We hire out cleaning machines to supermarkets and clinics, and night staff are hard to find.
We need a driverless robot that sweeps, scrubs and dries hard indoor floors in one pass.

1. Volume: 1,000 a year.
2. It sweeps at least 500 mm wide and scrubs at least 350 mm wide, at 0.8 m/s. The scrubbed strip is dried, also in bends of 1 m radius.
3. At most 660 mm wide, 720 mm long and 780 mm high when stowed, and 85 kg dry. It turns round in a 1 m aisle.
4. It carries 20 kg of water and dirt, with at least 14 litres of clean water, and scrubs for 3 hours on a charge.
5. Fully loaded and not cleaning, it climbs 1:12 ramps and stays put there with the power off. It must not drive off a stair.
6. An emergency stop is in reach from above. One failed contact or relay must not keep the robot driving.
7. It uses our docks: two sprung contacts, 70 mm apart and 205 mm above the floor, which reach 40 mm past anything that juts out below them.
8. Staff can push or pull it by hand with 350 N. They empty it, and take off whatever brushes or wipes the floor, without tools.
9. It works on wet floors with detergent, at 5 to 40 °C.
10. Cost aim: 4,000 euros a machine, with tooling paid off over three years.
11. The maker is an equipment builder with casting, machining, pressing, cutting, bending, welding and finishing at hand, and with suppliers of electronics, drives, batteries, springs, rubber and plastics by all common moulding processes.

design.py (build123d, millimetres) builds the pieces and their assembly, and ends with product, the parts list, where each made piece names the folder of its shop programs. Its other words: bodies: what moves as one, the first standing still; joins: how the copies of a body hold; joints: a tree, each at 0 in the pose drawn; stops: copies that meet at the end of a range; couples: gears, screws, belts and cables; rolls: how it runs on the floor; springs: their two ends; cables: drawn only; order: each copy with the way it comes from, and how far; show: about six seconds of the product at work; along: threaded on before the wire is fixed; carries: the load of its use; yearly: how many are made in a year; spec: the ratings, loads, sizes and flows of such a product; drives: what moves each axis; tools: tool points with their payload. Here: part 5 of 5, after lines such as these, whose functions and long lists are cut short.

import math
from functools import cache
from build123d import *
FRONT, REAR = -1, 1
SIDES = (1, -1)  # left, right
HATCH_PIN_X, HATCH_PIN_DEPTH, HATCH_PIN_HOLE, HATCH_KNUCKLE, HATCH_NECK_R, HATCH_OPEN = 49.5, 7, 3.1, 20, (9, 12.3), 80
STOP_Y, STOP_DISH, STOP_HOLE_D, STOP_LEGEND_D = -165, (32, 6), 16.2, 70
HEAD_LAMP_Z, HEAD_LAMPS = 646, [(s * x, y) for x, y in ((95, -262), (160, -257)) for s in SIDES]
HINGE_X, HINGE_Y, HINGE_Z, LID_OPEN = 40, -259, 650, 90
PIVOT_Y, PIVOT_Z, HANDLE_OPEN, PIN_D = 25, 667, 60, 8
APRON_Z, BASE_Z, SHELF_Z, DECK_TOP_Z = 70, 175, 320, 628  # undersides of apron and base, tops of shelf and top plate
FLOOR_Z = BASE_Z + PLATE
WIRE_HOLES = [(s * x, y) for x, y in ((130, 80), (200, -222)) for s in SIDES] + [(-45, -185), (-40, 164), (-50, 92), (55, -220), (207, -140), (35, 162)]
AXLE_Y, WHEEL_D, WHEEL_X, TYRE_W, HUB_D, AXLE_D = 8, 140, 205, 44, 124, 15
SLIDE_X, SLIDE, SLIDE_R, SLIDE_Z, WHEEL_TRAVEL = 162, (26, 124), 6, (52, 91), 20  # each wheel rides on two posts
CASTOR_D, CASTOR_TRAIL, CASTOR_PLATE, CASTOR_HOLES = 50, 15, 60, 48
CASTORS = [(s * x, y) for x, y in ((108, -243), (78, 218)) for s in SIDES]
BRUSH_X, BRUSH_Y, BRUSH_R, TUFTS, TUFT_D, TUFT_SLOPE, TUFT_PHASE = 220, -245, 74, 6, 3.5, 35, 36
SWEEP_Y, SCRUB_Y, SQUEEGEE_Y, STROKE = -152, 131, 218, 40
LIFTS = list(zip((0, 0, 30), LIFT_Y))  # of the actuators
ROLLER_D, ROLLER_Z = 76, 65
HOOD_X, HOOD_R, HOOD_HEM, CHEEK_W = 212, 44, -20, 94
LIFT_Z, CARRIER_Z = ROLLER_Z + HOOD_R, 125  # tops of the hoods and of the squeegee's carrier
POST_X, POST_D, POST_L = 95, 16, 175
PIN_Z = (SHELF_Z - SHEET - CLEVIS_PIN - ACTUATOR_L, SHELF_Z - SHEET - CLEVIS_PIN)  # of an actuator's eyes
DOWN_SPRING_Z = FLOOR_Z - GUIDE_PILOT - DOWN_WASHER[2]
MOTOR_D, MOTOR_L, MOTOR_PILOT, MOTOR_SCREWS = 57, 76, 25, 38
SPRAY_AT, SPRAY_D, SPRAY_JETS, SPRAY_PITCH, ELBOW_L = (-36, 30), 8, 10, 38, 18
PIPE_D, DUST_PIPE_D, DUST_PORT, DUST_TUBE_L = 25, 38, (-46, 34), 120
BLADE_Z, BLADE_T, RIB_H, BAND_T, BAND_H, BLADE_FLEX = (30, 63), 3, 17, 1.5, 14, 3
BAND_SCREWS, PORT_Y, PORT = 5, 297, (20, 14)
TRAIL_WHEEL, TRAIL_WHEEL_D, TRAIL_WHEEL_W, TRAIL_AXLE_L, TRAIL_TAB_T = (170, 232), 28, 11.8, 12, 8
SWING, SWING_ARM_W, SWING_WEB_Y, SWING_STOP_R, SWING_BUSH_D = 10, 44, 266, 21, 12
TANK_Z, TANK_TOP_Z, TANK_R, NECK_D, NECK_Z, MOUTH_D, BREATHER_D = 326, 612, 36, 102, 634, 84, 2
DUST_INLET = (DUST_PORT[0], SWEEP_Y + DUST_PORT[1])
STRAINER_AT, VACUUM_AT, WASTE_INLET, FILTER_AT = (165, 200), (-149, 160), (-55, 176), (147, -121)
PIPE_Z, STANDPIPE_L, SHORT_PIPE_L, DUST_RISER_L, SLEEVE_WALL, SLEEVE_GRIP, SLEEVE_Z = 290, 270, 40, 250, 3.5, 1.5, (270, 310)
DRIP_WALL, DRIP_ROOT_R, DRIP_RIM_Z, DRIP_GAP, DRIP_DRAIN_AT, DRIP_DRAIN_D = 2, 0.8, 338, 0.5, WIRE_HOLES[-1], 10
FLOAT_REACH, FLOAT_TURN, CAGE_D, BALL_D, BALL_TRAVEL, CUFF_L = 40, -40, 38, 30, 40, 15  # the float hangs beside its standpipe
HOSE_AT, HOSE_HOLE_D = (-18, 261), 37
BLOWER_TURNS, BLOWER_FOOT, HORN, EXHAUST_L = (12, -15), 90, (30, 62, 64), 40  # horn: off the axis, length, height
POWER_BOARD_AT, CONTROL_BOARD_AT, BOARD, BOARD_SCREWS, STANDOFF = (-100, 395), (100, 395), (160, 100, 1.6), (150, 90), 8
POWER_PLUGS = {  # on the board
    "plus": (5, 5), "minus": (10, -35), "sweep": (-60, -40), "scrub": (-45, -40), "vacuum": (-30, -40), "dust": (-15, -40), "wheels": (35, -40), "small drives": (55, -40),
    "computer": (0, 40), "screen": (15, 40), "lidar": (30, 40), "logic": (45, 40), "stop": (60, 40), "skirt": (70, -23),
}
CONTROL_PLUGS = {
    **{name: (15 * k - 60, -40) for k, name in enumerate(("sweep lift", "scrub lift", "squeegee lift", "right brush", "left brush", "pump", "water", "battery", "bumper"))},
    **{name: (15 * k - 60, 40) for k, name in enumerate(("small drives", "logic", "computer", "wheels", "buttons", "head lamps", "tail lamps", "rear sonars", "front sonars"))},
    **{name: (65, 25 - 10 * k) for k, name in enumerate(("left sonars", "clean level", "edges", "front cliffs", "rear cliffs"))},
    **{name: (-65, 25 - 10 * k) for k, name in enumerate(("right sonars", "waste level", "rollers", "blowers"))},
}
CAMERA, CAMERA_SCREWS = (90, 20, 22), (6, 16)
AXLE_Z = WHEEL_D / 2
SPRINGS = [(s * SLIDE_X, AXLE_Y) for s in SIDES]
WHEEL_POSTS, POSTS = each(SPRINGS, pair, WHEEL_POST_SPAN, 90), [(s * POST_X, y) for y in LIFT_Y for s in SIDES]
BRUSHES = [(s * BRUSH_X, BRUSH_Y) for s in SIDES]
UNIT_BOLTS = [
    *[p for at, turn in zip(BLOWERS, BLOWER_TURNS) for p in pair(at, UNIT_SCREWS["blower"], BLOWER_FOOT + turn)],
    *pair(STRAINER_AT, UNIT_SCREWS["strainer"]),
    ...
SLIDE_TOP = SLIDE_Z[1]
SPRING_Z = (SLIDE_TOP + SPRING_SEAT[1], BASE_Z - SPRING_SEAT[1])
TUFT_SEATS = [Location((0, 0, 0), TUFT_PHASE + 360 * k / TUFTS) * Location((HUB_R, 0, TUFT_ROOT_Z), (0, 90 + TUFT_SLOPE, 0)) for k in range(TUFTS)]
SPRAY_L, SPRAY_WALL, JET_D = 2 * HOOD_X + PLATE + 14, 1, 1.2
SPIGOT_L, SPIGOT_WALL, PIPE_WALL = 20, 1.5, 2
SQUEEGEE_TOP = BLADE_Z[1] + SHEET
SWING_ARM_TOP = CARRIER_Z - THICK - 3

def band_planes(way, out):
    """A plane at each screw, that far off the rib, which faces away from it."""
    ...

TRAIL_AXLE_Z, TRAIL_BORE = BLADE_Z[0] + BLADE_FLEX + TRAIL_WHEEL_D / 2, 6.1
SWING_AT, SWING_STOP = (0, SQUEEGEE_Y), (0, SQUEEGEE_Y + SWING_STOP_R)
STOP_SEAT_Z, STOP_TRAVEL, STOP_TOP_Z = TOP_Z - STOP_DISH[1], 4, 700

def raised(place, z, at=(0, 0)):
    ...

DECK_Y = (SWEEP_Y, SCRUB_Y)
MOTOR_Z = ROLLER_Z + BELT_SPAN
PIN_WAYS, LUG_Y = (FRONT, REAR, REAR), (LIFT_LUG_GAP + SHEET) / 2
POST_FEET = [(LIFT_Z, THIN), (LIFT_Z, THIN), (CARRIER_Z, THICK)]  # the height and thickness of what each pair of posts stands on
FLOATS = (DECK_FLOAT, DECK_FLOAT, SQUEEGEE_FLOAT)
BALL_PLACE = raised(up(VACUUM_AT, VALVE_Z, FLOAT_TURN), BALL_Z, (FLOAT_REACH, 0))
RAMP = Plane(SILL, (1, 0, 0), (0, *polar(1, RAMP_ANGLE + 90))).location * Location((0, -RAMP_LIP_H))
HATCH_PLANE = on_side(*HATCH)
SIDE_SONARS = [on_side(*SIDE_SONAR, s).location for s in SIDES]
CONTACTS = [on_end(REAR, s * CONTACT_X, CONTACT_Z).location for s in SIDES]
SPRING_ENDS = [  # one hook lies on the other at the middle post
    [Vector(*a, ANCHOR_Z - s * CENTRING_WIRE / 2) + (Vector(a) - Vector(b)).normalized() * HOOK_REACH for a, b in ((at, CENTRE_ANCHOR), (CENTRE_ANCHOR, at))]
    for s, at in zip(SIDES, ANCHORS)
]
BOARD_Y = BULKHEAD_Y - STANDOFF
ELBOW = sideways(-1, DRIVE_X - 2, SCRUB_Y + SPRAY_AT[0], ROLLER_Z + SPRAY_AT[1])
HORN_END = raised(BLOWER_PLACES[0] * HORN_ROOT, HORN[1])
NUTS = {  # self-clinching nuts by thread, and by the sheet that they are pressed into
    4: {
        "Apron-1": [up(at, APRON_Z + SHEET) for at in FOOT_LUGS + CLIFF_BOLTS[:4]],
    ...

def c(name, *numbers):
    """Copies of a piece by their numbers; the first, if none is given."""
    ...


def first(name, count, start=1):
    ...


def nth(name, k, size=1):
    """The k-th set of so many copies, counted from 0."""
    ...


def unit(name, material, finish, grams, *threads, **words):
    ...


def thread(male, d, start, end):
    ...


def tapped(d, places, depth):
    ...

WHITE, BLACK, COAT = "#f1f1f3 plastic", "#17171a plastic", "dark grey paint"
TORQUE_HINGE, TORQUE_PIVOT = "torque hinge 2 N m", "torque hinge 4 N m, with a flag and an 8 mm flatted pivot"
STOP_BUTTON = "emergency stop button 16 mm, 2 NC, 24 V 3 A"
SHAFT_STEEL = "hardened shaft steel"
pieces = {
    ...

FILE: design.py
    "Roller driver": unit("brushless motor driver 24 V 10 A", "aluminium", "black paint", 140),
    "Wheel driver": unit("dual hub motor servo driver 24 V 2 x 15 A, CAN, with two brake outputs", "aluminium", "black paint", 430),
    "Computer": unit("fanless navigation computer 12 to 36 V 25 W with radio", "aluminium", "aluminium", 650),
    "Battery": unit("sealed LiFePO4 battery pack 25.6 V 50 Ah with protection board, thermistor, gauge on CAN and fused, switched charge port", "aluminium", "#2a4c86 paint", 12000),
    "Battery socket": unit("floating blind-mate socket, 2 x 75 A, 2 x 30 A and 4 signal poles", "PA6-GF30", BLACK, 45),
    "Lidar": unit("scanning lidar 270 degrees 12 V 3 W", "PC", BLACK, 170),
    "Depth camera": unit("USB depth camera 5 V 2.5 W", "aluminium", "#0c0c10 paint", 70, *[thread(False, 3, (s * CAMERA[0] / 2, 0, -z), (s * (CAMERA[0] / 2 - 6), 0, -z)) for s in SIDES for z in CAMERA_SCREWS]),
    "Eye camera": unit("USB camera module 5 V 1 W", "PC", "#0c0c10 plastic", 15),
    "Sonar": unit("ultrasonic sensor 17 mm 5 V, addressed on RS-485", "aluminium", "#0c0c10 paint", 6),
    "Rear sonar": unit("ultrasonic sensor 17 mm 5 V, addressed on RS-485", "aluminium", "#0c0c10 paint", 6),
    "Edge sensor": unit("laser edge sensor 5 V, addressed on RS-485", "PC", BLACK, 15, *tapped(4, [(0, 0)], 8)),
    "Cliff sensor": unit("time-of-flight cliff sensor 5 V, slanted beam, switch output", "PC", BLACK, 6),
    "Bumper switch": unit("pressure-sensitive switch strip 600 mm", "rubber", "black rubber", 30),
    "Head lamp": unit("LED panel lamp 8 mm 10 to 30 V 0.5 W", "PC", "white plastic", 2),
    "Tail lamp": unit("LED panel lamp 8 mm 10 to 30 V 0.5 W", "PC", "white plastic", 2),
    "Dock contact": unit("charging contact stud M12, 25 A", "brass", "brass", 20, thread(True, 12, 0, -14)),
    "Isolator": unit("battery isolator switch 20 mm, 32 V 50 A", "PA6", "red plastic", 30, thread(True, 20, 0, -18)),
    "Charging socket": unit("charging socket 20 mm, 3 poles, 25 A", "zinc", "chrome", 25, thread(True, 20, 0, -18)),
    "Screen": unit("touch screen 10.1 inch 12 V 6 W", "glass", "#1b1e22 plastic", 480),
    "Push button": unit("metal push button 19 mm 24 V 2 A", "stainless steel", "stainless steel", 18, thread(True, 19, 0, -14)),
    "Stop body": unit(STOP_BUTTON, "PA6", "grey plastic", 12, thread(True, 16, 0, -12)),
    "Stop head": unit(STOP_BUTTON, "PA6", "#d01c20 plastic", 5),
    "Stop legend": unit("emergency stop legend plate 70 mm", "PVC", "#f2b415 plastic", 2),
    "Pivot housing": unit(TORQUE_PIVOT, "zinc", "zinc steel", 18),
    "Pivot shaft": unit(TORQUE_PIVOT, SHAFT_STEEL, "steel", 9),
    "Fixed leaf": unit(TORQUE_HINGE, "zinc", "zinc steel", 70),
    "Moving leaf": unit(TORQUE_HINGE, "zinc", "zinc steel", 35),
}

X, Y, Z = Vector(1, 0, 0), Vector(0, 1, 0), Vector(0, 0, 1)
HANDS, DECKS = ("left", "right"), ("sweep", "scrub")
bodies, joins, joints, stops, couples, springs, drives = {"frame": c("Base plate")}, [], [], [], [], [], []


def join(how, holder, copies):
    joins.extend([copy, holder, how] for copy in copies)


def joint(name, kind, on, copies, at, axis, **words):
    bodies[name] = copies
    joints.append({"name": name, "type": kind, "on": on, "moves": name, "at": list(at), "axis": list(axis), **words})


def drive(name, fixed, moving, rated, peak, speed, **words):
    drives.append({"joint": name, "by": fixed + moving, "rated": rated, "peak": peak, "speed": speed, **words})


def stop(name, at, one, other):
    stops.append({"joint": name, "at": at, "between": one + other})


SIDE_FRAMES, NUT_NAMES, nuts = c("Left side frame") + c("Right side frame"), {4: "Small clinch nut", 5: "Large clinch nut"}, {}
for d, sheets in NUTS.items():
    for n, (holder, place) in enumerate([(holder, place) for holder, places in sheets.items() for place in places], 1):
        join("press", holder, c(NUT_NAMES[d], n))
        nuts.setdefault(holder, {}).setdefault(tuple(round(v) for v in Plane(place).z_dir), []).extend(c(NUT_NAMES[d], n))
join("weld", "Base plate-1", c("Apron") + c("Castor bridge") + first("Strut", 4) + first("Grip bracket", 2) + SIDE_FRAMES)
join("weld", "Apron-1", c("Strut", 1, 2))
join("weld", "Castor bridge-1", c("Strut", 3, 4))
join("press", "Base plate-1", first("Grommet", len(WIRE_HOLES)))
join("press", "Apron-1", c("Grommet", len(WIRE_HOLES) + 1))

for k, (s, hand) in enumerate(zip(SIDES, HANDS)):
    join("weld", nth("Strut", k + 2)[0], nth("Guard arm", k))
    join("weld", nth("Handle lever", k)[0], nth("Handle pin", k))
    slide = nth("Wheel slide", k) + nth("Wheel spring", k) + nth("Spring seat", k) + nth("Seat screw", k) + nth("Hub stator", k)
    slide += [copy for name in ("Wheel post", "Wheel post screw", "Stop washer", "Stop screw", "Axle screw") for copy in nth(name, k, 2)]
    joint(f"{hand} slide", "slide", "frame", slide, (*SPRINGS[k], SLIDE_TOP), Z, range=[-WHEEL_TRAVEL, WHEEL_TRAVEL], holds_by="load")
    stop(f"{hand} slide", -WHEEL_TRAVEL, nth("Stop washer", 2 * k), nth("Wheel bush", 2 * k))
    stop(f"{hand} slide", WHEEL_TRAVEL, slide[:1], nth("Wheel bush", 2 * k))
    springs.append({"copy": nth("Wheel spring", k)[0], "from": [f"{hand} slide", [*SPRINGS[k], SPRING_Z[0]]], "to": ["frame", [*SPRINGS[k], SPRING_Z[1]]]})
    joint(f"{hand} wheel", "hinge", f"{hand} slide", nth("Hub rotor", k) + nth("Tyre", k), (s * WHEEL_X, AXLE_Y, AXLE_Z), X)
    drive(f"{hand} wheel", nth("Hub stator", k), nth("Hub rotor", k), 5, 9, 820, brake=True)  # the brake lies inside the hub
    joint(f"{hand} brush", "hinge", "frame", nth("Brush shaft", k) + nth("Brush hub", k) + nth("Brush magnet", k) + nth("Brush screw", k) + nth("Tuft", k, TUFTS), (*BRUSHES[k], APRON_Z), Z * -s)
    join("press", nth("Brush hub", k)[0], nth("Tuft", k, TUFTS))  # each tuft is folded over a wire staple and driven in
    join("press", nth("Brush hub", k)[0], nth("Brush magnet", k))
    drive(f"{hand} brush", nth("Brush motor", k), nth("Brush shaft", k), 0.45, 1.2, 960)

for k, (x, y) in enumerate(CASTORS):
    joint(f"swivel {k + 1}", "hinge", "frame", nth("Castor fork", k), (x, y, APRON_Z - 6), Z)
    joint(f"castor {k + 1}", "hinge", f"swivel {k + 1}", nth("Castor wheel", k), (x, y + CASTOR_TRAIL, CASTOR_D / 2), X)


TOUCH = {"sweep": ROLLER_Z - ROLLER_D / 2, "scrub": ROLLER_Z - ROLLER_D / 2, "squeegee": BLADE_Z[0]}  # the stroke at which each meets the floor


def lift(name, k, copies, lugs, pressed_by=()):
    """The actuator lowers its load to the floor and runs on; the load then floats on its posts, under its weight and its springs."""
    pin = nth("Lift pin", k)
    joint(f"{name} lift", "slide", "frame", nth("Actuator rod", k) + pin + nth("Lift nut", k), (*LIFTS[k], PIN_Z[0]), -Z, range=[0, STROKE])
    drive(f"{name} lift", nth("Actuator", k), nth("Actuator rod", k), 300, 450, 10, brake=True)
    guided = copies + lugs + nth("Guide post", k, 2) + nth("Post screw", k, 2) + list(pressed_by)
    joint(f"{name} float", "slide", f"{name} lift", guided, (*LIFTS[k], PIN_Z[0]), Z, range=[0, FLOATS[k]], after={f"{name} lift": TOUCH[name]}, holds_by="load")
    for end in (0, FLOATS[k]):
        stop(f"{name} float", end, lugs[:1], pin)
    for copy, at in zip(pressed_by, POSTS[2 * k :]):
        springs.append({"copy": copy, "from": [f"{name} float", [*at, POST_FEET[k][0]]], "to": ["frame", [*at, DOWN_SPRING_Z]]})
    join("weld", copies[0], lugs)
    join("weld", "Shelf-1", nth("Shelf clevis", k))


CHEEKS = [c("Sweep drive cheek") + c("Sweep service cheek"), c("Drive cheek") + c("Service cheek")]
for k, (deck, y) in enumerate(zip(DECKS, DECK_Y)):
    hood_copy, end_copy = c(f"{deck.title()} hood"), c(f"{deck.title()} end plate")
    fitted = nth("Bearing housing", k) + nth("Shaft seal", k) + nth("Housing screw", k, 3) + nth("Outer ring", k, 3) + nth("Roller motor", k) + nth("Motor screw", k, 4)
    covers = nth("Belt", k) + nth("Belt cover", k) + nth("Cover screw", k, 2) + end_copy + nth("Thumb screw", k, 2)
    own = c("Spray tube") + c("Elbow") if k else c("Dust tube") + c("Hood lip") + c("Sweep pan") + c("Ramp lip") + c("Litter tray")
    lift(deck, k, hood_copy + CHEEKS[k] + fitted + covers + own, nth("Deck lug", k, 2), first("Scrub spring", 2) if k else ())
    join("weld", hood_copy[0], CHEEKS[k])
    join("press", nth("Bearing housing", k)[0], nth("Outer ring", k, 3)[:2] + nth("Shaft seal", k))
    join("press", end_copy[0], nth("Outer ring", k, 3)[2:])
    spindle = nth("Drive stub", k) + nth("Drive pin", k) + nth("Inner ring", k, 3) + nth("Pulley spacer", k) + nth("Roller pulley", k) + nth("Pulley screw", k)
    joint(f"{deck} roller", "hinge", f"{deck} float", spindle + c(f"{deck.title()} roller"), (0, y, ROLLER_Z), X)
    join("press", spindle[0], nth("Drive pin", k))
    joint(f"{deck} rotor", "hinge", f"{deck} float", nth("Roller rotor", k) + nth("Motor pulley", k) + nth("Pulley screw", k + 2), (-HOOD_X, y, MOTOR_Z), X)
    couples.append({"follows": f"{deck} rotor", "drive": f"{deck} roller", "between": nth("Motor pulley", k) + nth("Roller pulley", k), "belt": nth("Belt", k)[0]})
    drive(f"{deck} roller", nth("Roller motor", k), nth("Roller rotor", k), 1.27, 2.7, 4500)
join("weld", "Sweep hood-1", c("Dust tube"))
join("weld", "Sweep pan-1", c("Sweep hood") + CHEEKS[0])
join("glue", "Sweep hood-1", c("Hood lip"))

join("glue", "Sweep pan-1", c("Ramp lip"))
join("rests", "Sweep pan-1", c("Litter tray"))
join("press", "Spray tube-1", c("Elbow"))  # a toothed collet grips it
join("weld", "Spray tube-1", CHEEKS[1])

carried = c("Carrier") + c("Swing bush") + first("Thrust washer", 2) + c("Swing screw") + c("Swing stop") + first("Short anchor", 2) + first("Centring spring", 2)
lift("squeegee", 2, carried, first("Carrier lug", 2), first("Squeegee spring", 2))
SQUEEGEE_WELDED = c("Front rib") + c("Rear rib") + c("Hose spigot") + first("Wheel tab", 2) + first("Weld stud", 2)
blades = c("Front blade") + c("Rear blade") + c("Front band") + c("Rear band") + first("Band screw", 2 * BAND_SCREWS)
swinging = c("Swing arm") + c("Long anchor") + c("Squeegee plate") + SQUEEGEE_WELDED + blades + first("Trail axle", 2) + first("Star knob", 2)
joint("squeegee swing", "hinge", "squeegee float", swinging, (*SWING_AT, SWING_ARM_TOP), Z, range=[-SWING, SWING], after={"squeegee lift": TOUCH["squeegee"]})
join("weld", "Squeegee plate-1", SQUEEGEE_WELDED)
for k, (s, hand) in enumerate(zip(SIDES, HANDS)):
    stop("squeegee swing", s * SWING, c("Swing arm"), c("Swing stop"))
    springs.append({"copy": nth("Centring spring", k)[0], "from": ["squeegee float", list(SPRING_ENDS[k][0])], "to": ["squeegee swing", list(SPRING_ENDS[k][1])]})
    joint(f"{hand} trail wheel", "hinge", "squeegee swing", nth("Trail wheel", k), (s * TRAIL_WHEEL[0], TRAIL_WHEEL[1], TRAIL_AXLE_Z), X)

TANK_PIPES = {"Clean tank-1": c("Short pipe"), "Waste tank-1": first("Standpipe", 2), "Dust bin-1": c("Short pipe", 2) + c("Dust riser")}
CAPS, GASKETS = c("Filler cap") + first("Tank cap", 2), first("Tank gasket", 4) + c("Dust gasket")
for cap_copy, (tank_copy, pipes) in zip(CAPS, TANK_PIPES.items()):
    join("weld", tank_copy, pipes)
    join("rests", "Drip tray-1", [tank_copy])
    join("press", tank_copy, [cap_copy])
for k, tank_copy in enumerate(list(TANK_PIPES)[1:]):
    join("crimp", tank_copy, nth("Rivet nut", k, 2))
join("rests", "Shelf-1", c("Drip tray"))
join("glue", "Drip tray-1", GASKETS)
COUPLED = [c("Strainer") + c("Short pipe"), c("Blower") + c("Drip tray"), c("Blower", 2) + c("Drip tray"), c("Blower") + c("Exhaust pipe")]
for k, ends in enumerate(COUPLED):
    join("press", nth("Pipe sleeve", k)[0], ends)
join("press", "Dust sleeve-1", c("Dust duct") + c("Drip tray"))
join("press", "Float spigot-1", c("Standpipe") + c("Float valve"))
join("press", "Filter spigot-1", c("Short pipe", 2) + c("Dust filter"))
joint("float ball", "slide", "frame", c("Float ball"), BALL_PLACE.position, Z, range=[0, BALL_TRAVEL], holds_by="load")
for end in (0, BALL_TRAVEL):
    stop("float ball", end, c("Float ball"), c("Float valve"))

join("glue", "Front shell-1", first("Sonar bezel", 2) + first("Edge window", 2) + c("Sonar", 5, 6))
join("glue", "Sonar bezel-1", c("Sonar", 1, 2))
join("glue", "Sonar bezel-2", c("Sonar", 3, 4))
join("glue", "Black panel-1", c("Eye camera"))
join("glue", "Bumper-1", c("Bumper switch"))
join("glue", "Left skirt-1", c("Skirt magnet"))
join("glue", "Rear shell-1", c("Tail light") + first("Tail lamp", 2) + first("Grip pocket", 2) + first("Finger scoop", 2) + c("Hatch box") + c("Eye camera", 2) + first("Rear sonar", 2))
join("glue", "Top plate-1", first("Lid buffer", 2))
join("glue", "Hatch-1", c("Magnet"))
join("glue", "Hatch box-1", c("Magnet", 2))
join("glue", "Hatch box-1", first("Hatch pin", 2))
join("glue", "Lid-1", c("Head light") + first("Head lamp", 4) + c("Stop legend") + c("Grip cup"))

lid_copies = c("Lid") + c("Head light") + first("Head lamp", 4) + c("Screen") + first("Screen screw", 4) + first("Moving leaf", 2) + first("Hinge peg", 2) + first("Leaf screw", 4)
lid_copies += first("Push button", 2) + first("Button nut", 2) + c("Stop body") + c("Stop nut") + c("Stop legend") + c("Grip cup")
joint("lid", "hinge", "frame", lid_copies, (0, HINGE_Y, HINGE_Z), X, range=[0, LID_OPEN], holds_by=c("Fixed leaf") + c("Moving leaf"))
stop("lid", 0, c("Lid"), c("Lid buffer"))
stop("lid", LID_OPEN, c("Hinge peg"), c("Fixed leaf"))
joins += [[f"Hinge peg-{n}", f"Moving leaf-{n}", "press"] for n in (1, 2)]
joint("stop button", "slide", "lid", c("Stop head"), (0, STOP_Y, STOP_TOP_Z), -Z, range=[0, STOP_TRAVEL], holds_by=c("Stop body") + c("Stop head"))
handle_copies = c("Handle") + first("Handle lever", 2) + first("Handle pin", 2) + first("Lever screw", 4) + first("Lever nut", 4) + first("Pivot shaft", 2)
joint("handle", "hinge", "frame", handle_copies, (0, PIVOT_Y, PIVOT_Z), X, range=[0, HANDLE_OPEN], holds_by=c("Pivot housing") + c("Pivot shaft"))
for end in (0, HANDLE_OPEN):
    for k, hand in enumerate(HANDS):
        stop("handle", end, nth("Handle pin", k), c(f"{hand.title()} handle bracket"))
joint("hatch", "hinge", "frame", c("Hatch") + c("Magnet"), HATCH_PLANE.from_local_coords((HATCH_PIN_X, 0, -HATCH_PIN_DEPTH)), HATCH_PLANE.y_dir, range=[0, HATCH_OPEN], holds_by=c("Magnet", 1, 2))
stop("hatch", 0, c("Magnet"), c("Magnet", 2))
stop("hatch", HATCH_OPEN, c("Hatch"), c("Rear shell"))

# Supply. The 25.6 V pack (50 A main fuse, isolator; 10 mm2 leads) feeds the power board.
#   TRACTION, 25.6 V, 30 A, behind two relays in series, one for each contact of the stop button:
#     wheel driver (25 A fuse, 4 mm2); lifts, side brushes, pump and valve by the control board (5 A fuse)
#   CLEANING, 25.6 V, 25 A, behind a third relay that the stop button drops: roller drivers (7.5 A fuses) and blowers (15 A fuses; 1.5 mm2)
#   STANDBY, 25.6 V, 3 A fuse: computer, relay coils, and a 12 V converter for screen, lidar, level switches and the control board's logic
#   5 V, 1 A, from the control board's converter: sonars, edge and cliff sensors; the cameras run on the computer's USB
# Hub motors (2.5 mm2 a phase), brakes and encoders go to the wheel driver, roller motors and Hall sensors to their drivers;
# these drivers and the pack's gauge are on CAN. The brakes close when TRACTION falls.
# The left skirt's switch has two contacts, each in series with one of the stop button's, so all three relays drop while that skirt is off.
# Lifts have H-bridges on the control board, side brushes, pump, valve and lamps its low-side switches (the lamps fall back on 12 V);
# bumper, buttons, cliff sensors and level switches are its inputs, sonars and edge sensors are on its RS-485.
# The charging socket (4 mm2) and the docking contacts (6 mm2) go to the pack's charge port, which stays dead until it senses a charger.
# Leads end in plugs and ring terminals and are tied to the frame; plugs and ties are not drawn
RED_LEAD, BLACK_LEAD, HOSE, BEND = "#c0281e rubber", "black rubber", "#8d9296 rubber", 3.05  # bend radius, in diameters
LAMP_CHAIN = sorted(HEAD_LAMPS, reverse=True)


def plug(board, at):
    return board[0] + at[0], BOARD_Y - 2, board[1] + at[1]


def power(name):
    return plug(POWER_BOARD_AT, POWER_PLUGS[name])


def control(name):
    return plug(CONTROL_BOARD_AT, CONTROL_PLUGS[name])


def cable(d, finish, *corners):
    """Straight legs with round corners; the name of a body takes the corners that follow it."""
    body, points = "frame", []
    for corner in corners:
        if isinstance(corner, str):
            body = corner
        else:
            points.append((body, Vector(corner)))
    ways = [(b - a).normalized() for (_, a), (_, b) in zip(points, points[1:])]
    through = [(*points[0], ways[0])]
    for (body, at), before, after in zip(points[1:], ways, ways[1:]):
        back = BEND * d * math.tan(math.radians(before.get_angle(after) / 2))
        through += [(body, at - before * back, before), (body, at + after * back, after)]
    return {"d": d, "finish": finish, "through": [[body, list(at), list(way)] for body, at, way in through + [(*points[-1], ways[-1])]]}


def service_loop(body, grommet, motor_y):
    """From a grommet over a deck to its motor, by a bight that opens as the deck goes down."""
    x, y = grommet
    return (x, y, 157), (x + 60, y, 157), body, (x + 60, y, 120), (MOTOR_L - HOOD_X, motor_y, 122)


def fold(at, way, aside):
    """Spare length in a lead to a shell, which is plugged while the shell stands 150 mm off."""
    return Vector(at), Vector(at) + way, Vector(at) + way + aside


HOSE_BOW = [("frame", (-58, 225, 206), (-0.45, -1, -0.1)), ("frame", (-62, 171, 247), (0.15, -0.1, 1))]  # slack that the lowered squeegee draws through the base plate


def suction_hose(*through):
    """Thin-walled PU suction hose on a wire helix, 25 bore; it bends on a radius of its own diameter."""
    return {"d": PIPE_D + 3, "finish": BLACK_LEAD, "through": [[body, list(at), list(way)] for body, at, way in through]}


cables = [
    cable(7, RED_LEAD, (112, -10, 305), (155, -10, 305), (155, -60, 305), (155, -60, 255), (200, -60, 255), (200, -15, 255), (200, -15, 205)),  # battery plus to the main fuse
    cable(7, RED_LEAD, (200, 10, 205), (200, 10, 280), (155, 10, 280), (155, 90, 280), (207, 90, 280)),  # main fuse to the isolator
    cable(7, RED_LEAD, (207, 100, 280), (175, 100, 280), (175, 100, 235), (175, -65, 235), (-95, -65, 235), (-95, -65, 290), (-95, -255, 290), (-95, -255, 400), power("plus")),  # isolator to the power board
    cable(7, BLACK_LEAD, (80, -16, 305), (80, -160, 305), (80, -160, 260), (80, -245, 260), (80, -245, 305), (-90, -245, 305), (-90, -245, 360), power("minus")),  # battery minus
    cable(10, BLACK_LEAD, (112, 25, 306), (150, 25, 306), (150, 130, 278), (207, 130, 278)),  # charging socket
    cable(5, RED_LEAD, (107, 36, 312), *fold((107, 245, 312), Z * 100, X * -35), (72, 245, 205), (72, 279, 205), (41, 279, 205)),  # docking contact, plus
    cable(5, BLACK_LEAD, (68, 25, 312), (-115, 25, 312), *fold((-115, 245, 312), Z * 100, X * 35), (-80, 245, 205), (-80, 279, 205), (-41, 279, 205)),  # docking contact, minus
    cable(10, BLACK_LEAD, power("wheels"), (-65, -255, 355), (10, -255, 355), (10, -235, 500), (75, -235, 500)),  # wheel driver
    cable(6, BLACK_LEAD, power("sweep"), (-160, -245, 355), (-160, -245, 285), (-75, -245, 285), (-75, -85, 285), (-75, -85, 195), (14, -85, 195)),  # sweep driver
    cable(6, BLACK_LEAD, power("scrub"), (-145, -255, 355), (-145, -255, 260), (-145, -115, 260), (-105, -115, 260), (-105, -115, 195), (-150, -115, 195)),  # scrub driver
    cable(6, BLACK_LEAD, power("vacuum"), (-130, -255, 355), (-190, -255, 355), (-190, -255, 310), (-190, 105, 310), (-150, 105, 310), (-150, 105, 205), (-150, 128, 205)),  # vacuum blower
    cable(6, BLACK_LEAD, power("dust"), (-115, -255, 355), (-115, -255, 290), (95, -255, 290), (95, -120, 290), (95, -120, 215), (115, -120, 215)),  # dust blower
    cable(5, BLACK_LEAD, power("small drives"), (-45, -243, 355), (-45, -243, 390), (-45, -267, 415), (40, -267, 435), control("small drives")),  # small drives
    cable(5, BLACK_LEAD, power("logic"), (-55, -250, 435), (-55, -250, 470), (55, -250, 470), (55, -250, 435), control("logic")),  # 12 V, the relays' drive and their sensing
    cable(4, BLACK_LEAD, power("computer"), (-100, -260, 435), (-100, -260, 460), (-100, -235, 460), (-100, -235, 475)),  # computer
    cable(3, BLACK_LEAD, power("screen"), (-85, -243, 435), (-85, -243, 470), (-55, -243, 470), (-55, -243, 590), (-75, -243, 590), (-75, -243, 660), "lid", (-112, -243, 660), (-112, -94, 660)),  # screen
    cable(3, BLACK_LEAD, power("lidar"), (-70, -265, 435), (-70, -265, 285), (-10, -265, 285), (-10, -200, 285), (-10, -200, 200), (-10, -211, 200)),  # lidar
    cable(4, BLACK_LEAD, power("stop"), (-40, -245, 435), (-40, -245, 460), (-40, -215, 460), (-10, -215, 460), (-10, -240, 460), (-10, -240, 654), "lid", (22, -240, 654), (22, -165, 654), (8, -165, 654)),  # both contacts of the stop button
    cable(3, BLACK_LEAD, power("skirt"), (-30, -237, 372), (190, -237, 372), (190, -237, 280), (207, -140, 280), (207, -140, 140), (207, -80, 140), (239, -80, 140)),  # both contacts of the left skirt's switch
    cable(8, BLACK_LEAD, (175, -225, 490), (215, -225, 490), (215, -225, 270), (215, 80, 270), (130, 80, 270), (130, 80, 70), "left slide", (118, 8, 70), (148, 8, 70)),  # left hub motor, brake and encoder
    cable(8, BLACK_LEAD, (175, -225, 510), (225, -225, 510), (225, -135, 510), (225, -135, 305), (170, -135, 305), (170, 80, 305), (-130, 80, 305), (-130, 80, 70), "right slide", (-118, 8, 70), (-148, 8, 70)),  # right hub motor, brake and encoder
    cable(6, BLACK_LEAD, (14, -110, 195), (-10, -110, 195), (-10, -110, 235), (55, -110, 235), (55, -185, 235), (-45, -185, 235), *service_loop("sweep float", (-45, -185), -168)),  # sweep motor and Hall sensors
    cable(6, BLACK_LEAD, (-150, -85, 195), (-100, -85, 195), (-100, -85, 235), (-140, -85, 235), (-140, 110, 235), (-40, 110, 235), (-40, 164, 235), *service_loop("scrub float", (-40, 164), 147)),  # scrub motor and Hall sensors
    cable(4, BLACK_LEAD, control("sweep lift"), (40, -265, 355), (10, -265, 355), (10, -265, 275), (35, -265, 275), (35, -169, 275)),  # sweep lift
    cable(4, BLACK_LEAD, control("scrub lift"), (55, -255, 355), (120, -255, 355), (120, -255, 275), (120, 80, 275), (35, 80, 275), (35, 114, 275)),  # scrub lift
    cable(4, BLACK_LEAD, control("squeegee lift"), (70, -245, 355), (70, -245, 310), (125, -245, 310), (125, -245, 275), (125, 170, 275), (-5, 170, 275), (-5, 201, 275)),  # squeegee lift
    cable(3, BLACK_LEAD, control("left brush"), (100, -250, 355), (100, -250, 290), (100, -185, 290), (100, -185, 190), (100, -225, 190), (200, -225, 190), (200, -225, 160), (220, -238, 160), (220, -238, 146)),  # left brush
    cable(3, BLACK_LEAD, control("right brush"), (85, -250, 355), (85, -250, 295), (-5, -250, 295), (-5, -250, 260), (-5, -205, 260), (-5, -205, 190), (-200, -205, 190), (-200, -225, 190), (-200, -225, 160), (-220, -238, 160), (-220, -238, 146)),  # right brush
    cable(3, BLACK_LEAD, control("pump"), (115, -250, 355), (115, -250, 270), (115, -75, 270), (165, -75, 270), (165, -75, 240), (165, 104, 240)),  # pump
    cable(3, BLACK_LEAD, control("water"), (130, -245, 355), (130, -245, 290), (170, -245, 290), (170, 175, 290), (95, 175, 290), (95, 175, 229)),  # water valve
    cable(3, BLACK_LEAD, control("computer"), (70, -245, 435), (70, -245, 490), (70, -225, 490), (-62, -225, 490)),  # CAN to the computer
    cable(3, BLACK_LEAD, control("wheels"), (85, -240, 435), (85, -240, 475)),  # CAN to the wheel driver
    cable(3, BLACK_LEAD, control("battery"), (145, -250, 355), (145, -250, 285), (145, -230, 285), (145, -230, 305), (100, -230, 305), (100, -16, 305)),  # CAN to the battery's gauge
    cable(3, BLACK_LEAD, control("rollers"), (35, -260, 400), (75, -260, 400), (75, -260, 270), (75, -110, 270), (95, -110, 270), (95, -110, 195), (76, -110, 195)),  # CAN to the sweep driver
    cable(3, BLACK_LEAD, (76, -85, 195), (90, -85, 195), (90, -65, 195), (-75, -65, 195), (-75, -100, 195), (-150, -100, 195)),  # CAN on to the scrub driver
    cable(3, BLACK_LEAD, control("blowers"), (35, -250, 390), (110, -250, 390), (110, -250, 270), (110, -75, 270), (110, -75, 205), (145, -75, 205), (145, -89, 205)),  # speed of both blowers
    cable(3, BLACK_LEAD, (179, -120, 215), (190, -120, 215), (190, -120, 185), (190, -60, 185), (-195, -60, 185), (-195, 160, 185), (-195, 160, 205), (-181, 160, 205)),  # on to the vacuum blower
    cable(3, BLACK_LEAD, (-80, -230, 475), (-80, -230, 465), (-80, -250, 465), (-80, -250, 290), (-80, -200, 290), (10, -200, 290), (10, -200, 200), (10, -211, 200)),  # lidar data
    cable(3, BLACK_LEAD, (-62, -225, 570), (-50, -225, 570), (-50, -225, 600), (-20, -225, 600), (-20, -225, 580), (-20, -254, 580)),  # forward depth camera
    cable(3, BLACK_LEAD, (-62, -225, 515), (20, -225, 515), (20, -225, 545), (20, -256, 545)),  # downward depth camera
    cable(3, BLACK_LEAD, (-62, -218, 480), *fold((-5, -218, 480), Z * -110, Y * -20), (-5, -238, 461), (-5, -254, 461)),  # round camera
    cable(3, BLACK_LEAD, (-188, -225, 490), (-210, -225, 490), (-210, -225, 305), (-210, 195, 305), (-45, 195, 305), *fold((-45, 250, 305), Z * 120, X * 45), (0, 250, 300), (0, 268, 300)),  # rear camera
    cable(3, BLACK_LEAD, (-80, -235, 585), (-80, -235, 600), (-68, -243, 615), (-68, -243, 664), "lid", (-116, -243, 664), (-116, -94, 660)),  # screen data
    cable(3, BLACK_LEAD, control("buttons"), (100, -245, 435), (100, -245, 600), (100, -220, 600), (-100, -220, 600), (-100, -243, 600), (-100, -243, 654), "lid", (-148, -243, 654), (-148, -76, 654)),  # first button
    cable(3, BLACK_LEAD, "lid", (-148, -58, 654), (-148, -29, 654)),  # second button
    cable(3, BLACK_LEAD, control("head lamps"), (115, -245, 435), (115, -245, 455), (160, -245, 455), (160, -245, 618), "lid", (162, -257, 634), (162, -257, 646)),  # head lamps
    *[cable(3, BLACK_LEAD, "lid", (a - 2, ya, 645), (a - 2, ya, 632), (b + 2, yb, 632), (b + 2, yb, 645)) for (a, ya), (b, yb) in zip(LAMP_CHAIN, LAMP_CHAIN[1:])],
    cable(3, BLACK_LEAD, control("tail lamps"), (130, -255, 435), (130, -255, 525), (-200, -255, 525), (-200, -255, 560), (-200, 225, 560), *fold((-145, 225, 560), Z * -120, X * 33), (-112, 225, 588), (-112, 247, 588)),  # tail lamps
    cable(3, BLACK_LEAD, (-108, 247, 588), (-108, 236, 588), (110, 236, 588), (110, 247, 588)),
    cable(3, BLACK_LEAD, control("rear sonars"), (145, -250, 435), (145, -250, 355), (120, -250, 355), (120, -250, 290), (120, 90, 290), (60, 90, 290), *fold((60, 250, 290), Z * 120, X * -40), (20, 250, 255), (20, 274, 255)),  # rear sonars
    cable(3, BLACK_LEAD, (15, 274, 255), (15, 262, 255), (-15, 262, 255), (-15, 274, 255)),
    cable(3, BLACK_LEAD, control("left sonars"), (165, -235, 420), (185, -235, 420), (185, -235, 530), (230, -235, 530), (230, -90, 530), (230, -90, 510), (241, -90, 510)),  # left sonars
    cable(3, BLACK_LEAD, control("right sonars"), (35, -255, 420), (-15, -255, 420), (-15, -215, 420), (-230, -215, 420), (-230, -90, 420), (-230, -90, 510), (-241, -90, 510)),  # right sonars
    *[cable(3, BLACK_LEAD, (s * 241, -86, 510), (s * 230, -86, 515), (s * 230, -55, 515), (s * 242, -55, 510)) for s in SIDES],
    cable(3, BLACK_LEAD, control("front sonars"), (160, -255, 435), (160, -255, 285), (160, -200, 285), (55, -200, 285), (55, -200, 190), (55, -225, 190), (55, -225, 90), (55, -250, 90), (55, -250, 165), (20, -250, 165), (20, -283, 165)),  # front sonars
    cable(3, BLACK_LEAD, (14, -283, 168), (14, -272, 168), (-17, -272, 168), (-17, -283, 168)),
    cable(3, BLACK_LEAD, control("edges"), (165, -235, 400), (200, -235, 400), (200, -235, 265), (200, -140, 265), (200, -140, 190), (200, -220, 190), (200, -220, 150), (200, -245, 150), (240, -245, 150), (240, -210, 150), (240, -210, 115)),  # left edge sensor
    cable(3, BLACK_LEAD, (245, -210, 115), (245, -210, 150), (-240, -210, 150), (-240, -210, 115)),  # on to the right one
    cable(3, BLACK_LEAD, control("front cliffs"), (165, -255, 390), (165, -255, 280), (165, -200, 280), (60, -200, 280), (60, -200, 190), (60, -220, 190), (60, -220, 85), (60, -255, 85), (162, -255, 85), (162, -255, 75)),  # left front cliff sensor
    cable(3, BLACK_LEAD, (166, -255, 75), (166, -255, 90), (-164, -255, 90), (-164, -255, 75)),  # on to the right one
    cable(3, BLACK_LEAD, control("rear cliffs"), (165, -250, 380), (165, -250, 285), (165, -140, 285), (120, -140, 285), (120, 263, 285), (64, 263, 285), (64, 263, 180)),  # left rear cliff sensor
    cable(3, BLACK_LEAD, (60, 263, 180), (60, 263, 190), (60, 282, 190), (-62, 282, 190), (-62, 263, 190), (-62, 263, 180)),  # on to the right one
    cable(3, BLACK_LEAD, control("clean level"), (165, -235, 410), (205, -235, 410), (205, -235, 295), (205, 200, 295), (245, 200, 295), (245, 175, 295), (245, 175, 345)),  # clean tank low
    cable(3, BLACK_LEAD, control("waste level"), (35, -255, 410), (-15, -255, 410), (-15, -215, 410), (-232, -215, 410), (-232, 175, 410), (-232, 175, 569)),  # waste tank full
    cable(3, BLACK_LEAD, control("bumper"), (160, -235, 355), (180, -235, 355), (180, -235, 310), (180, -200, 310), (50, -200, 310), (50, -200, 190), (50, -220, 190), (50, -220, 85), (50, -250, 85), (0, -250, 85), (0, -230, 85), (0, -230, 50), (25, -230, 50), (25, -304, 50)),  # bumper
    cable(6, HOSE, (165, 169, 195), (165, 154, 195)),  # strainer to the pump
    cable(6, HOSE, (140, 122, 223), (140, 122, 262), (140, 175, 262), (140, 175, 195), (121, 175, 195)),  # pump to the water valve
    cable(6, HOSE, (69, 175, 195), (-50, 175, 195), (-50, 130, 195), (-50, 130, 245), (-50, 92, 245), (-50, 92, 150), "scrub float", (-236, 95, 150), (ELBOW * Location((0, ELBOW_L, ELBOW_L))).position),  # water valve to the spray tube
    cable(DRIP_DRAIN_D, HOSE, (*DRIP_DRAIN_AT, PIPE_Z), (*DRIP_DRAIN_AT, LIFT_Z + 16)),  # drain of the drip tray
    suction_hose(("squeegee swing", (0, PORT_Y, SQUEEGEE_TOP + SPIGOT_L), Z), ("frame", (*HOSE_AT, BASE_Z + 2), (-0.4, -0.2, 1)), *HOSE_BOW, ("frame", (*WASTE_INLET, PIPE_Z), Z)),
]


def put(copies, way=None, travel=40):
    """A step of the assembly; way is where the copies come from, or a list of moves away from their place."""
    if way is None:
        return [{"put": copies}]
    return [{"put": copies, "path": [list(move) for move in way]} if isinstance(way, list) else {"put": copies, "from": list(way), "travel": travel}]


def both(name, size=1, way=X, travel=40):
    """The left copies from the left, and the right ones from the right."""
    return [step for k, s in enumerate(SIDES) for step in put(nth(name, k, size), way * s, travel)]


def group(name, steps, way, travel=40):
    return [{"group": name, "steps": steps}] + put(["@" + name], way, travel)


def normal(place):
    return Plane(place).z_dir


def with_nuts(copy):
    """A sheet and the nuts that are pressed into it."""
    return put([copy]) + [step for way, copies in nuts[copy].items() for step in put(copies, way, 12)]


def nutted(copy, way, travel=40):
    return group(copy[:-2].lower() + " with nuts" + copy[-2:] * ("hanger" in copy), with_nuts(copy), way, travel)


def pin_steps(k):
    """Pin and nut go in along one straight line, through the openings of the apron and the castor bridge."""
    way = Y * PIN_WAYS[k]
    return put(nth("Lift pin", k), way, 120) + put(nth("Lift nut", k), -way, 30 if k else 130)


def bearing(n):
    return c("Outer ring", n) + c("Inner ring", n)


def deck_steps(k):
    stub = put(nth("Drive stub", k)) + put(nth("Drive pin", k), Y)
    housing = put(nth("Bearing housing", k)) + put(bearing(3 * k + 2), -X) + put(bearing(3 * k + 1), -X) + put(nth("Shaft seal", k), X) + group(f"stub {k + 1}", stub, X, 60)
    steps = put(c(f"{DECKS[k].title()} hood")) + put(CHEEKS[k][:1], -X) + put(CHEEKS[k][1:], X) + put(nth("Deck lug", k, 2), Z)
    steps += put(c("Spray tube"), -X, SPRAY_L) if k else put(c("Dust tube"), Z) + put(c("Sweep pan"), -Z) + put(c("Hood lip"), -Y)
    steps += group(f"spindle {k + 1}", housing, [X * 40, Z * -80]) + put(nth("Housing screw", k, 3), -X) + put(nth("Pulley spacer", k), -X)
    steps += [] if k else put(c("Ramp lip"), [normal(RAMP) * 5, Plane(RAMP).y_dir * -60])
    steps += put(nth("Roller motor", k) + nth("Roller rotor", k), [X * 32, Z * 70]) + put(nth("Motor screw", k, 4), -X)
    steps += put(nth("Roller pulley", k), -X) + put(nth("Pulley screw", k), Z, 20) + put(nth("Motor pulley", k), -X) + put(nth("Pulley screw", k + 2), Z)
    steps += [{"put": nth("Belt", k), "in_place": "wound"}]
    steps += put(nth("Belt cover", k), -X) + put(nth("Cover screw", k, 2), -X)
    return steps + put(nth("Guide post", k, 2), Z) + put(nth("Post screw", k, 2), -Z, 80) + (put(c("Elbow"), -X) + put(first("Scrub spring", 2), Z, POST_L + 5) + put(first("Seat washer", 2), Z, POST_L) if k else [])


order = put(c("Base plate")) + nutted("Apron-1", -Z) + nutted("Castor bridge-1", -Z) + put(c("Strut", 1, 2), -Y) + put(c("Strut", 3, 4), Y, 60)
order += put(first("Guard arm", 2), Y) + nutted(SIDE_FRAMES[0], Z) + nutted(SIDE_FRAMES[1], Z) + both("Grip bracket")
order += put(first("Grommet", len(WIRE_HOLES) + 1), Z, 20) + put(c("Isolator") + c("Charging socket"), X) + put(first("Fitting nut", 2), -X)
order += put(first("Wheel bush", 4), -Z) + put(first("Wheel bush screw", 16), -Z, 80) + put(c("Spring seat", 3, 4), -Z, 80) + put(c("Seat screw", 3, 4), -Z, 80)
for k, (s, hand) in enumerate(zip(SIDES, HANDS)):
    steps = put(nth("Wheel slide", k)) + put(nth("Wheel post", k, 2), Z) + put(nth("Wheel post screw", k, 2), -Z) + put(nth("Spring seat", k), Z) + put(nth("Seat screw", k), Z)
    steps += put(nth("Hub stator", k) + nth("Hub rotor", k) + nth("Tyre", k), X * s) + put(nth("Axle screw", k, 2), -Z) + put(nth("Wheel spring", k), Z)
    order += group(f"{hand} wheel", steps, -Z, 160) + put(nth("Stop washer", k, 2), Z) + put(nth("Stop screw", k, 2), Z)
order += nutted("Skirt hanger-1", X) + nutted("Skirt hanger-2", -X) + put(first("Hanger screw", 4), -Z, 180)
order += put(c("Skirt switch"), X) + put(c("Switch nut"), -X)
for k, s in enumerate(SIDES):
    order += put(nth("Brush motor", k) + nth("Brush shaft", k), [Z * 26, X * s * 90])
order += put(first("Gearbox screw", 6), -Z) + both("Edge sensor") + put(first("Edge screw", 2), -Z)
order += put(first("Cliff sensor", 4), -Z) + put(first("Cliff screw", 8), -Z) + put(first("Guide bush", 4), Z) + put(first("Bush screw", 16), Z, 70)
for k, deck in enumerate(DECKS):
    order += group(f"{deck} deck", deck_steps(k), -Z, 290)
steps = put(c("Carrier")) + put(first("Carrier lug", 2), Z) + put(first("Short anchor", 2), Z) + put(c("Swing stop"), -Z)
order += group("carrier", steps, X, 400) + put(c("Guide post", 5, 6), Z, 230) + put(c("Post screw", 5, 6), -Z, 60)
order += put(first("Squeegee spring", 2), Z, 200) + put(c("Seat washer", 3, 4), Z, 140) + put(c("Guide bush", 5, 6), Z, 140) + put(first("Bush screw", 8, 17), Z, 130)
order += put(c("Dust duct"), Z, 70) + put(first("Duct screw", 2), Z, 115)
order += put(first("Blower", 2) + c("Strainer") + c("Pump") + c("Water valve") + c("Main fuse") + first("Roller driver", 2) + c("Lidar"), Z, 490)
order += put(first("Unit screw", len(UNIT_BOLTS)), Z) + put(first("Pipe sleeve", 3) + c("Dust sleeve"), Z) + put(c("Pipe sleeve", 4), normal(HORN_END), 100) + put(c("Exhaust pipe"), normal(HORN_END))
steps = with_nuts("Shelf-1") + put(first("Shelf clevis", 3), -Z) + put(c("Battery socket"), -Z) + put(first("Socket screw", 2), -Z)
for k in range(3):
    steps += put(nth("Actuator", k) + nth("Actuator rod", k), -Z) + put(nth("Clevis bolt", k), Y, 50) + put(nth("Clevis nut", k), -Y, 20)
order += group("shelf", steps, Z, 520) + both("Shelf screw", 3) + pin_steps(0) + pin_steps(1) + pin_steps(2)
order += put(c("Thrust washer"), -Z, 50) + group("swing arm", put(c("Swing arm")) + put(c("Long anchor"), Z), -Z, 70)
order += group("swing bush", put(c("Swing bush")) + put(c("Thrust washer", 2), Z), -Z, 50) + put(c("Swing screw"), -Z, 60)
order += put(c("Centring spring"), [Z * 16, Y * 80]) + put(c("Centring spring", 2), [Z * 14, Y * 80])
for k in range(len(CASTORS)):
    order += put(nth("Castor plate", k) + nth("Castor fork", k) + nth("Castor wheel", k), -Z)
order += put(first("Castor screw", 16), -Z, 80) + put(first("Guard post", 2), -Z, 80) + put(first("Guard post screw", 2), Z)
order += put(first("Guard washer", 2), -Z, 20) + put(first("Guard washer screw", 2), -Z)
order += group("drip tray", put(c("Drip tray")) + put(GASKETS, Z), Z, 360)
for k, s in enumerate(SIDES):
    order += group(f"level switch {k + 1}", put(nth("Level switch", k)) + put(nth("Level nut", 2 * k + 1), X * s), X * s, 60) + put(nth("Level nut", 2 * k), X * -s, 60)
clean_tank, waste_tank, dust_bin = [put([copy]) + put(pipes, -Z, STANDPIPE_L) for copy, pipes in TANK_PIPES.items()]
waste_tank += put(c("Float valve") + c("Float ball") + c("Float spigot"), Z, 110)
dust_bin += put(c("Dust filter") + c("Filter spigot"), Z, 300)
for k, steps in enumerate((waste_tank, dust_bin)):
    steps += put(nth("Rivet nut", k, 2), Z) + put(nth("Tank handle", k), Z) + put(nth("Tank handle screw", k, 2), Z) + put(nth("Tank cap", k), Z)
order += group("clean tank", clean_tank, Z, 350)
order += nutted("Bulkhead-1", Z, 320) + put(first("Bulkhead screw", 4), Z)
order += put(c("Camera mount"), -Y) + put(c("Bay screw", 5, 6), -Y, 80) + put(c("Depth camera"), -Y) + put(c("Depth camera", 2), -Z) + both("Camera screw", 4)
order += put(c("Computer") + c("Wheel driver"), -Y) + put(first("Bay screw", 4), -Y)
order += put(first("Standoff", 8), -Y) + put(c("Power board") + c("Control board"), -Y) + put(first("Board screw", 8), -Y)
order += nutted("Top plate-1", Z) + put(first("Top screw", 4), Z) + put(c("Filler cap"), Z) + put(first("Lid buffer", 2), Z)
steps = put(c("Handle"))
for k, (s, hand) in enumerate(zip(SIDES, HANDS)):
    steps += group(f"{hand} lever", put(nth("Handle lever", k)) + put(nth("Handle pin", k), X * -s), X * -s) + put(nth("Lever nut", k, 2), -Z) + put(nth("Lever screw", k, 2), X * -s)
    steps += put(c(f"{hand.title()} handle bracket"), X * -s, 50) + put(nth("Pivot housing", k) + nth("Pivot shaft", k), X * -s) + put(nth("Pivot screw", k, 2), X * -s)
order += group("handle", steps, Z, 60) + put(first("Bracket screw", 4), Z) + group("waste tank", waste_tank, Z, 370) + group("dust bin", dust_bin, Z, 370)
steps = put(c("Lid")) + put(c("Head light") + c("Stop legend"), Z) + put(first("Head lamp", 4) + c("Screen") + c("Grip cup"), -Z) + put(first("Screen screw", 4), -Z)
steps += put(first("Push button", 2), Z) + put(first("Button nut", 2), -Z) + put(c("Stop body") + c("Stop head"), Z) + put(c("Stop nut"), -Z)
steps += put(c("Fixed leaf") + c("Moving leaf"), -Z) + put(c("Fixed leaf", 2) + c("Moving leaf", 2), -Z) + put(first("Hinge peg", 2), X, 20) + put(first("Leaf screw", 4), -Z)
order += group("lid", steps, Z, 90) + put(first("Hinge screw", 4), -Y, 80)
steps = put(c("Front shell")) + group("black panel", put(c("Black panel")) + put(c("Eye camera"), Y), Y, 330) + put(first("Panel screw", 4), Y) + put(c("Sonar", 5, 6), Y)
for k, s in enumerate(SIDES):
    steps += put(nth("Sonar bezel", k), -normal(SIDE_SONARS[k])) + put(nth("Sonar", k, 2), -normal(SIDE_SONARS[k])) + put(nth("Edge window", k), X * -s)
order += group("front", steps, -Y, 340)
order += [{**step, "aside": dict.fromkeys(lid_copies + c("Stop head"), [0, 0, 120])} for step in put(first("Brow screw", 2), Z)]  # the lid is open for these
order += group("bumper", put(c("Bumper")) + put(c("Bumper switch") + first("Bumper sleeve", 4), -Z), -Z, 60) + put(first("Bumper washer", 4), -Z, 70) + put(first("Bumper screw", 4), -Z, 70)
OUT, ALONG = HATCH_PLANE.z_dir, HATCH_PLANE.y_dir
steps = put(c("Hatch box")) + put(c("Magnet", 2), OUT)
steps += group("hatch", put(c("Hatch")) + put(c("Magnet"), -OUT), OUT) + both("Hatch pin", way=ALONG)
steps = put(c("Rear shell")) + group("hatch box", steps, -OUT, 60) + put(c("Tail light"), Y, 120) + put(first("Tail lamp", 2) + first("Rear sonar", 2) + c("Eye camera", 2), -Y)
for k, s in enumerate(SIDES):
    steps += put(nth("Grip pocket", k) + nth("Finger scoop", k), X * -s) + put(nth("Dock contact", k), normal(CONTACTS[k])) + put(nth("Contact nut", k), -normal(CONTACTS[k]))
order += group("rear", steps, Y, 330) + put(first("Nape screw", 2), Y) + put(first("Tail screw", 2), -Z, 20)
order += put(c("Squeegee guard"), Y, 130) + put(first("Guard screw", 2), Z, 15)
steps = put(c("Squeegee plate")) + put(c("Front rib") + c("Rear rib") + first("Wheel tab", 2), -Z) + put(c("Hose spigot") + first("Weld stud", 2), Z)
for k, (way, name) in enumerate(((FRONT, "Front"), (REAR, "Rear"))):
    steps += put(c(f"{name} blade"), -Z) + put(c(f"{name} band"), -Z)
    steps += [step for n, plane in enumerate(band_planes(way, 0)) for step in put(nth("Band screw", k * BAND_SCREWS + n), plane.z_dir, 15)]
order += group("squeegee", steps + put(first("Trail wheel", 2), -Z) + both("Trail axle", way=-X), -Z, 100) + put(first("Star knob", 2), [Z * 42, Y * 70])
for k, (hand, deck) in enumerate(zip(HANDS, DECKS)):
    steps = put(nth("Brush hub", k)) + put(nth("Brush magnet", k), Z) + [step for n, seat in enumerate(TUFT_SEATS) for step in put(nth("Tuft", k * TUFTS + n), normal(seat))]
    order += group(f"{hand} brush", steps, -Z) + put(nth("Brush screw", k), Y, 12) + put(c(f"{deck.title()} roller"), X, 480)
    order += [] if k else put(c("Litter tray"), X, 500)
    order += group(f"{deck} end plate", put(c(f"{deck.title()} end plate")) + put(bearing(3 * k + 3), -X), X, 70) + put(nth("Thumb screw", k, 2), X, 70)
order += put(c("Battery"), -Z, 320) + put(first("Battery screw", 4), -Z, 180)
order += group("left skirt", put(c("Left skirt")) + put(c("Skirt magnet"), -X), X) + put(c("Right skirt"), -X)
order += put(c("Skirt knob"), X) + put(c("Skirt screw"), -X)

LOWERED = {f"{name} {kind}": value for name, touch in TOUCH.items() for kind, value in (("lift", STROKE), ("float", STROKE - touch))}
product = {
    "name": "Floor sweeper-scrubber robot",
    "yearly": 1000,
    "pieces": pieces,
    "bodies": bodies,
    "joins": joins,
    "joints": joints,
    "stops": stops,
    "couples": couples,
    "springs": springs,
    "drives": drives,
    "cables": cables,
    "order": order,
    "rolls": {"along": [0, -1, 0], "wheels": [[f"{hand} wheel", f"Tyre-{k + 1}"] for k, hand in enumerate(HANDS)] + [[f"castor {n}", f"Castor wheel-{n}"] for n in range(1, 5)]},
    "tools": [{"on": "Shelf-1", "at": [0, 75, 450], "payload_kg": 20}],
    "carries": [{"on": ["Shelf-1"], "newtons": 200}],
    "show": [
        {"move": LOWERED, "light": True, "seconds": 1},
        {"move": {"roll": 300, "left brush": 720, "right brush": 720, "sweep roller": 1440, "scrub roller": 1440, "squeegee swing": SWING}, "seconds": 1.5, "steady": True},
        {"move": {"roll": 600, "left brush": 1440, "right brush": 1440, "sweep roller": 2880, "scrub roller": 2880, "squeegee swing": 0}, "seconds": 1.5, "steady": True},
        {"move": dict.fromkeys(LOWERED, 0), "seconds": 0.8},
        {"move": {"lid": LID_OPEN, "hatch": HATCH_OPEN}, "seconds": 0.8},
        {"move": {"lid": 0, "hatch": 0}, "seconds": 0.6},
        {"move": {"handle": HANDLE_OPEN}, "seconds": 0.6},
    ],
    "spec": {
        "size": [598, 640, 700],
        "grams": 77000,
        "volts": 25.6,
        "run_hours": 3,
        "loads": [{"joint": "handle", "newtons": 350}],
        "flows": [
            {"of": "water", "bar": 0.03, "in": [*STRAINER_AT, PIPE_Z + SHORT_PIPE_L - 2], "out": [*STRAINER_AT, FLOOR_Z + 16], "bore": 18},
            {"of": "air", "in": [*WASTE_INLET, PIPE_Z + 2], "out": list(raised(HORN_END, EXHAUST_L).position), "open": {"float ball": 0}, "shut": {"float ball": BALL_TRAVEL}, "bore": 9},
            {"of": "air", "in": [*DUST_INLET, LIFT_Z + 2], "out": [*DUST_INLET, TANK_Z + DUST_RISER_L - 2], "bore": 32},
        ],
    },
}
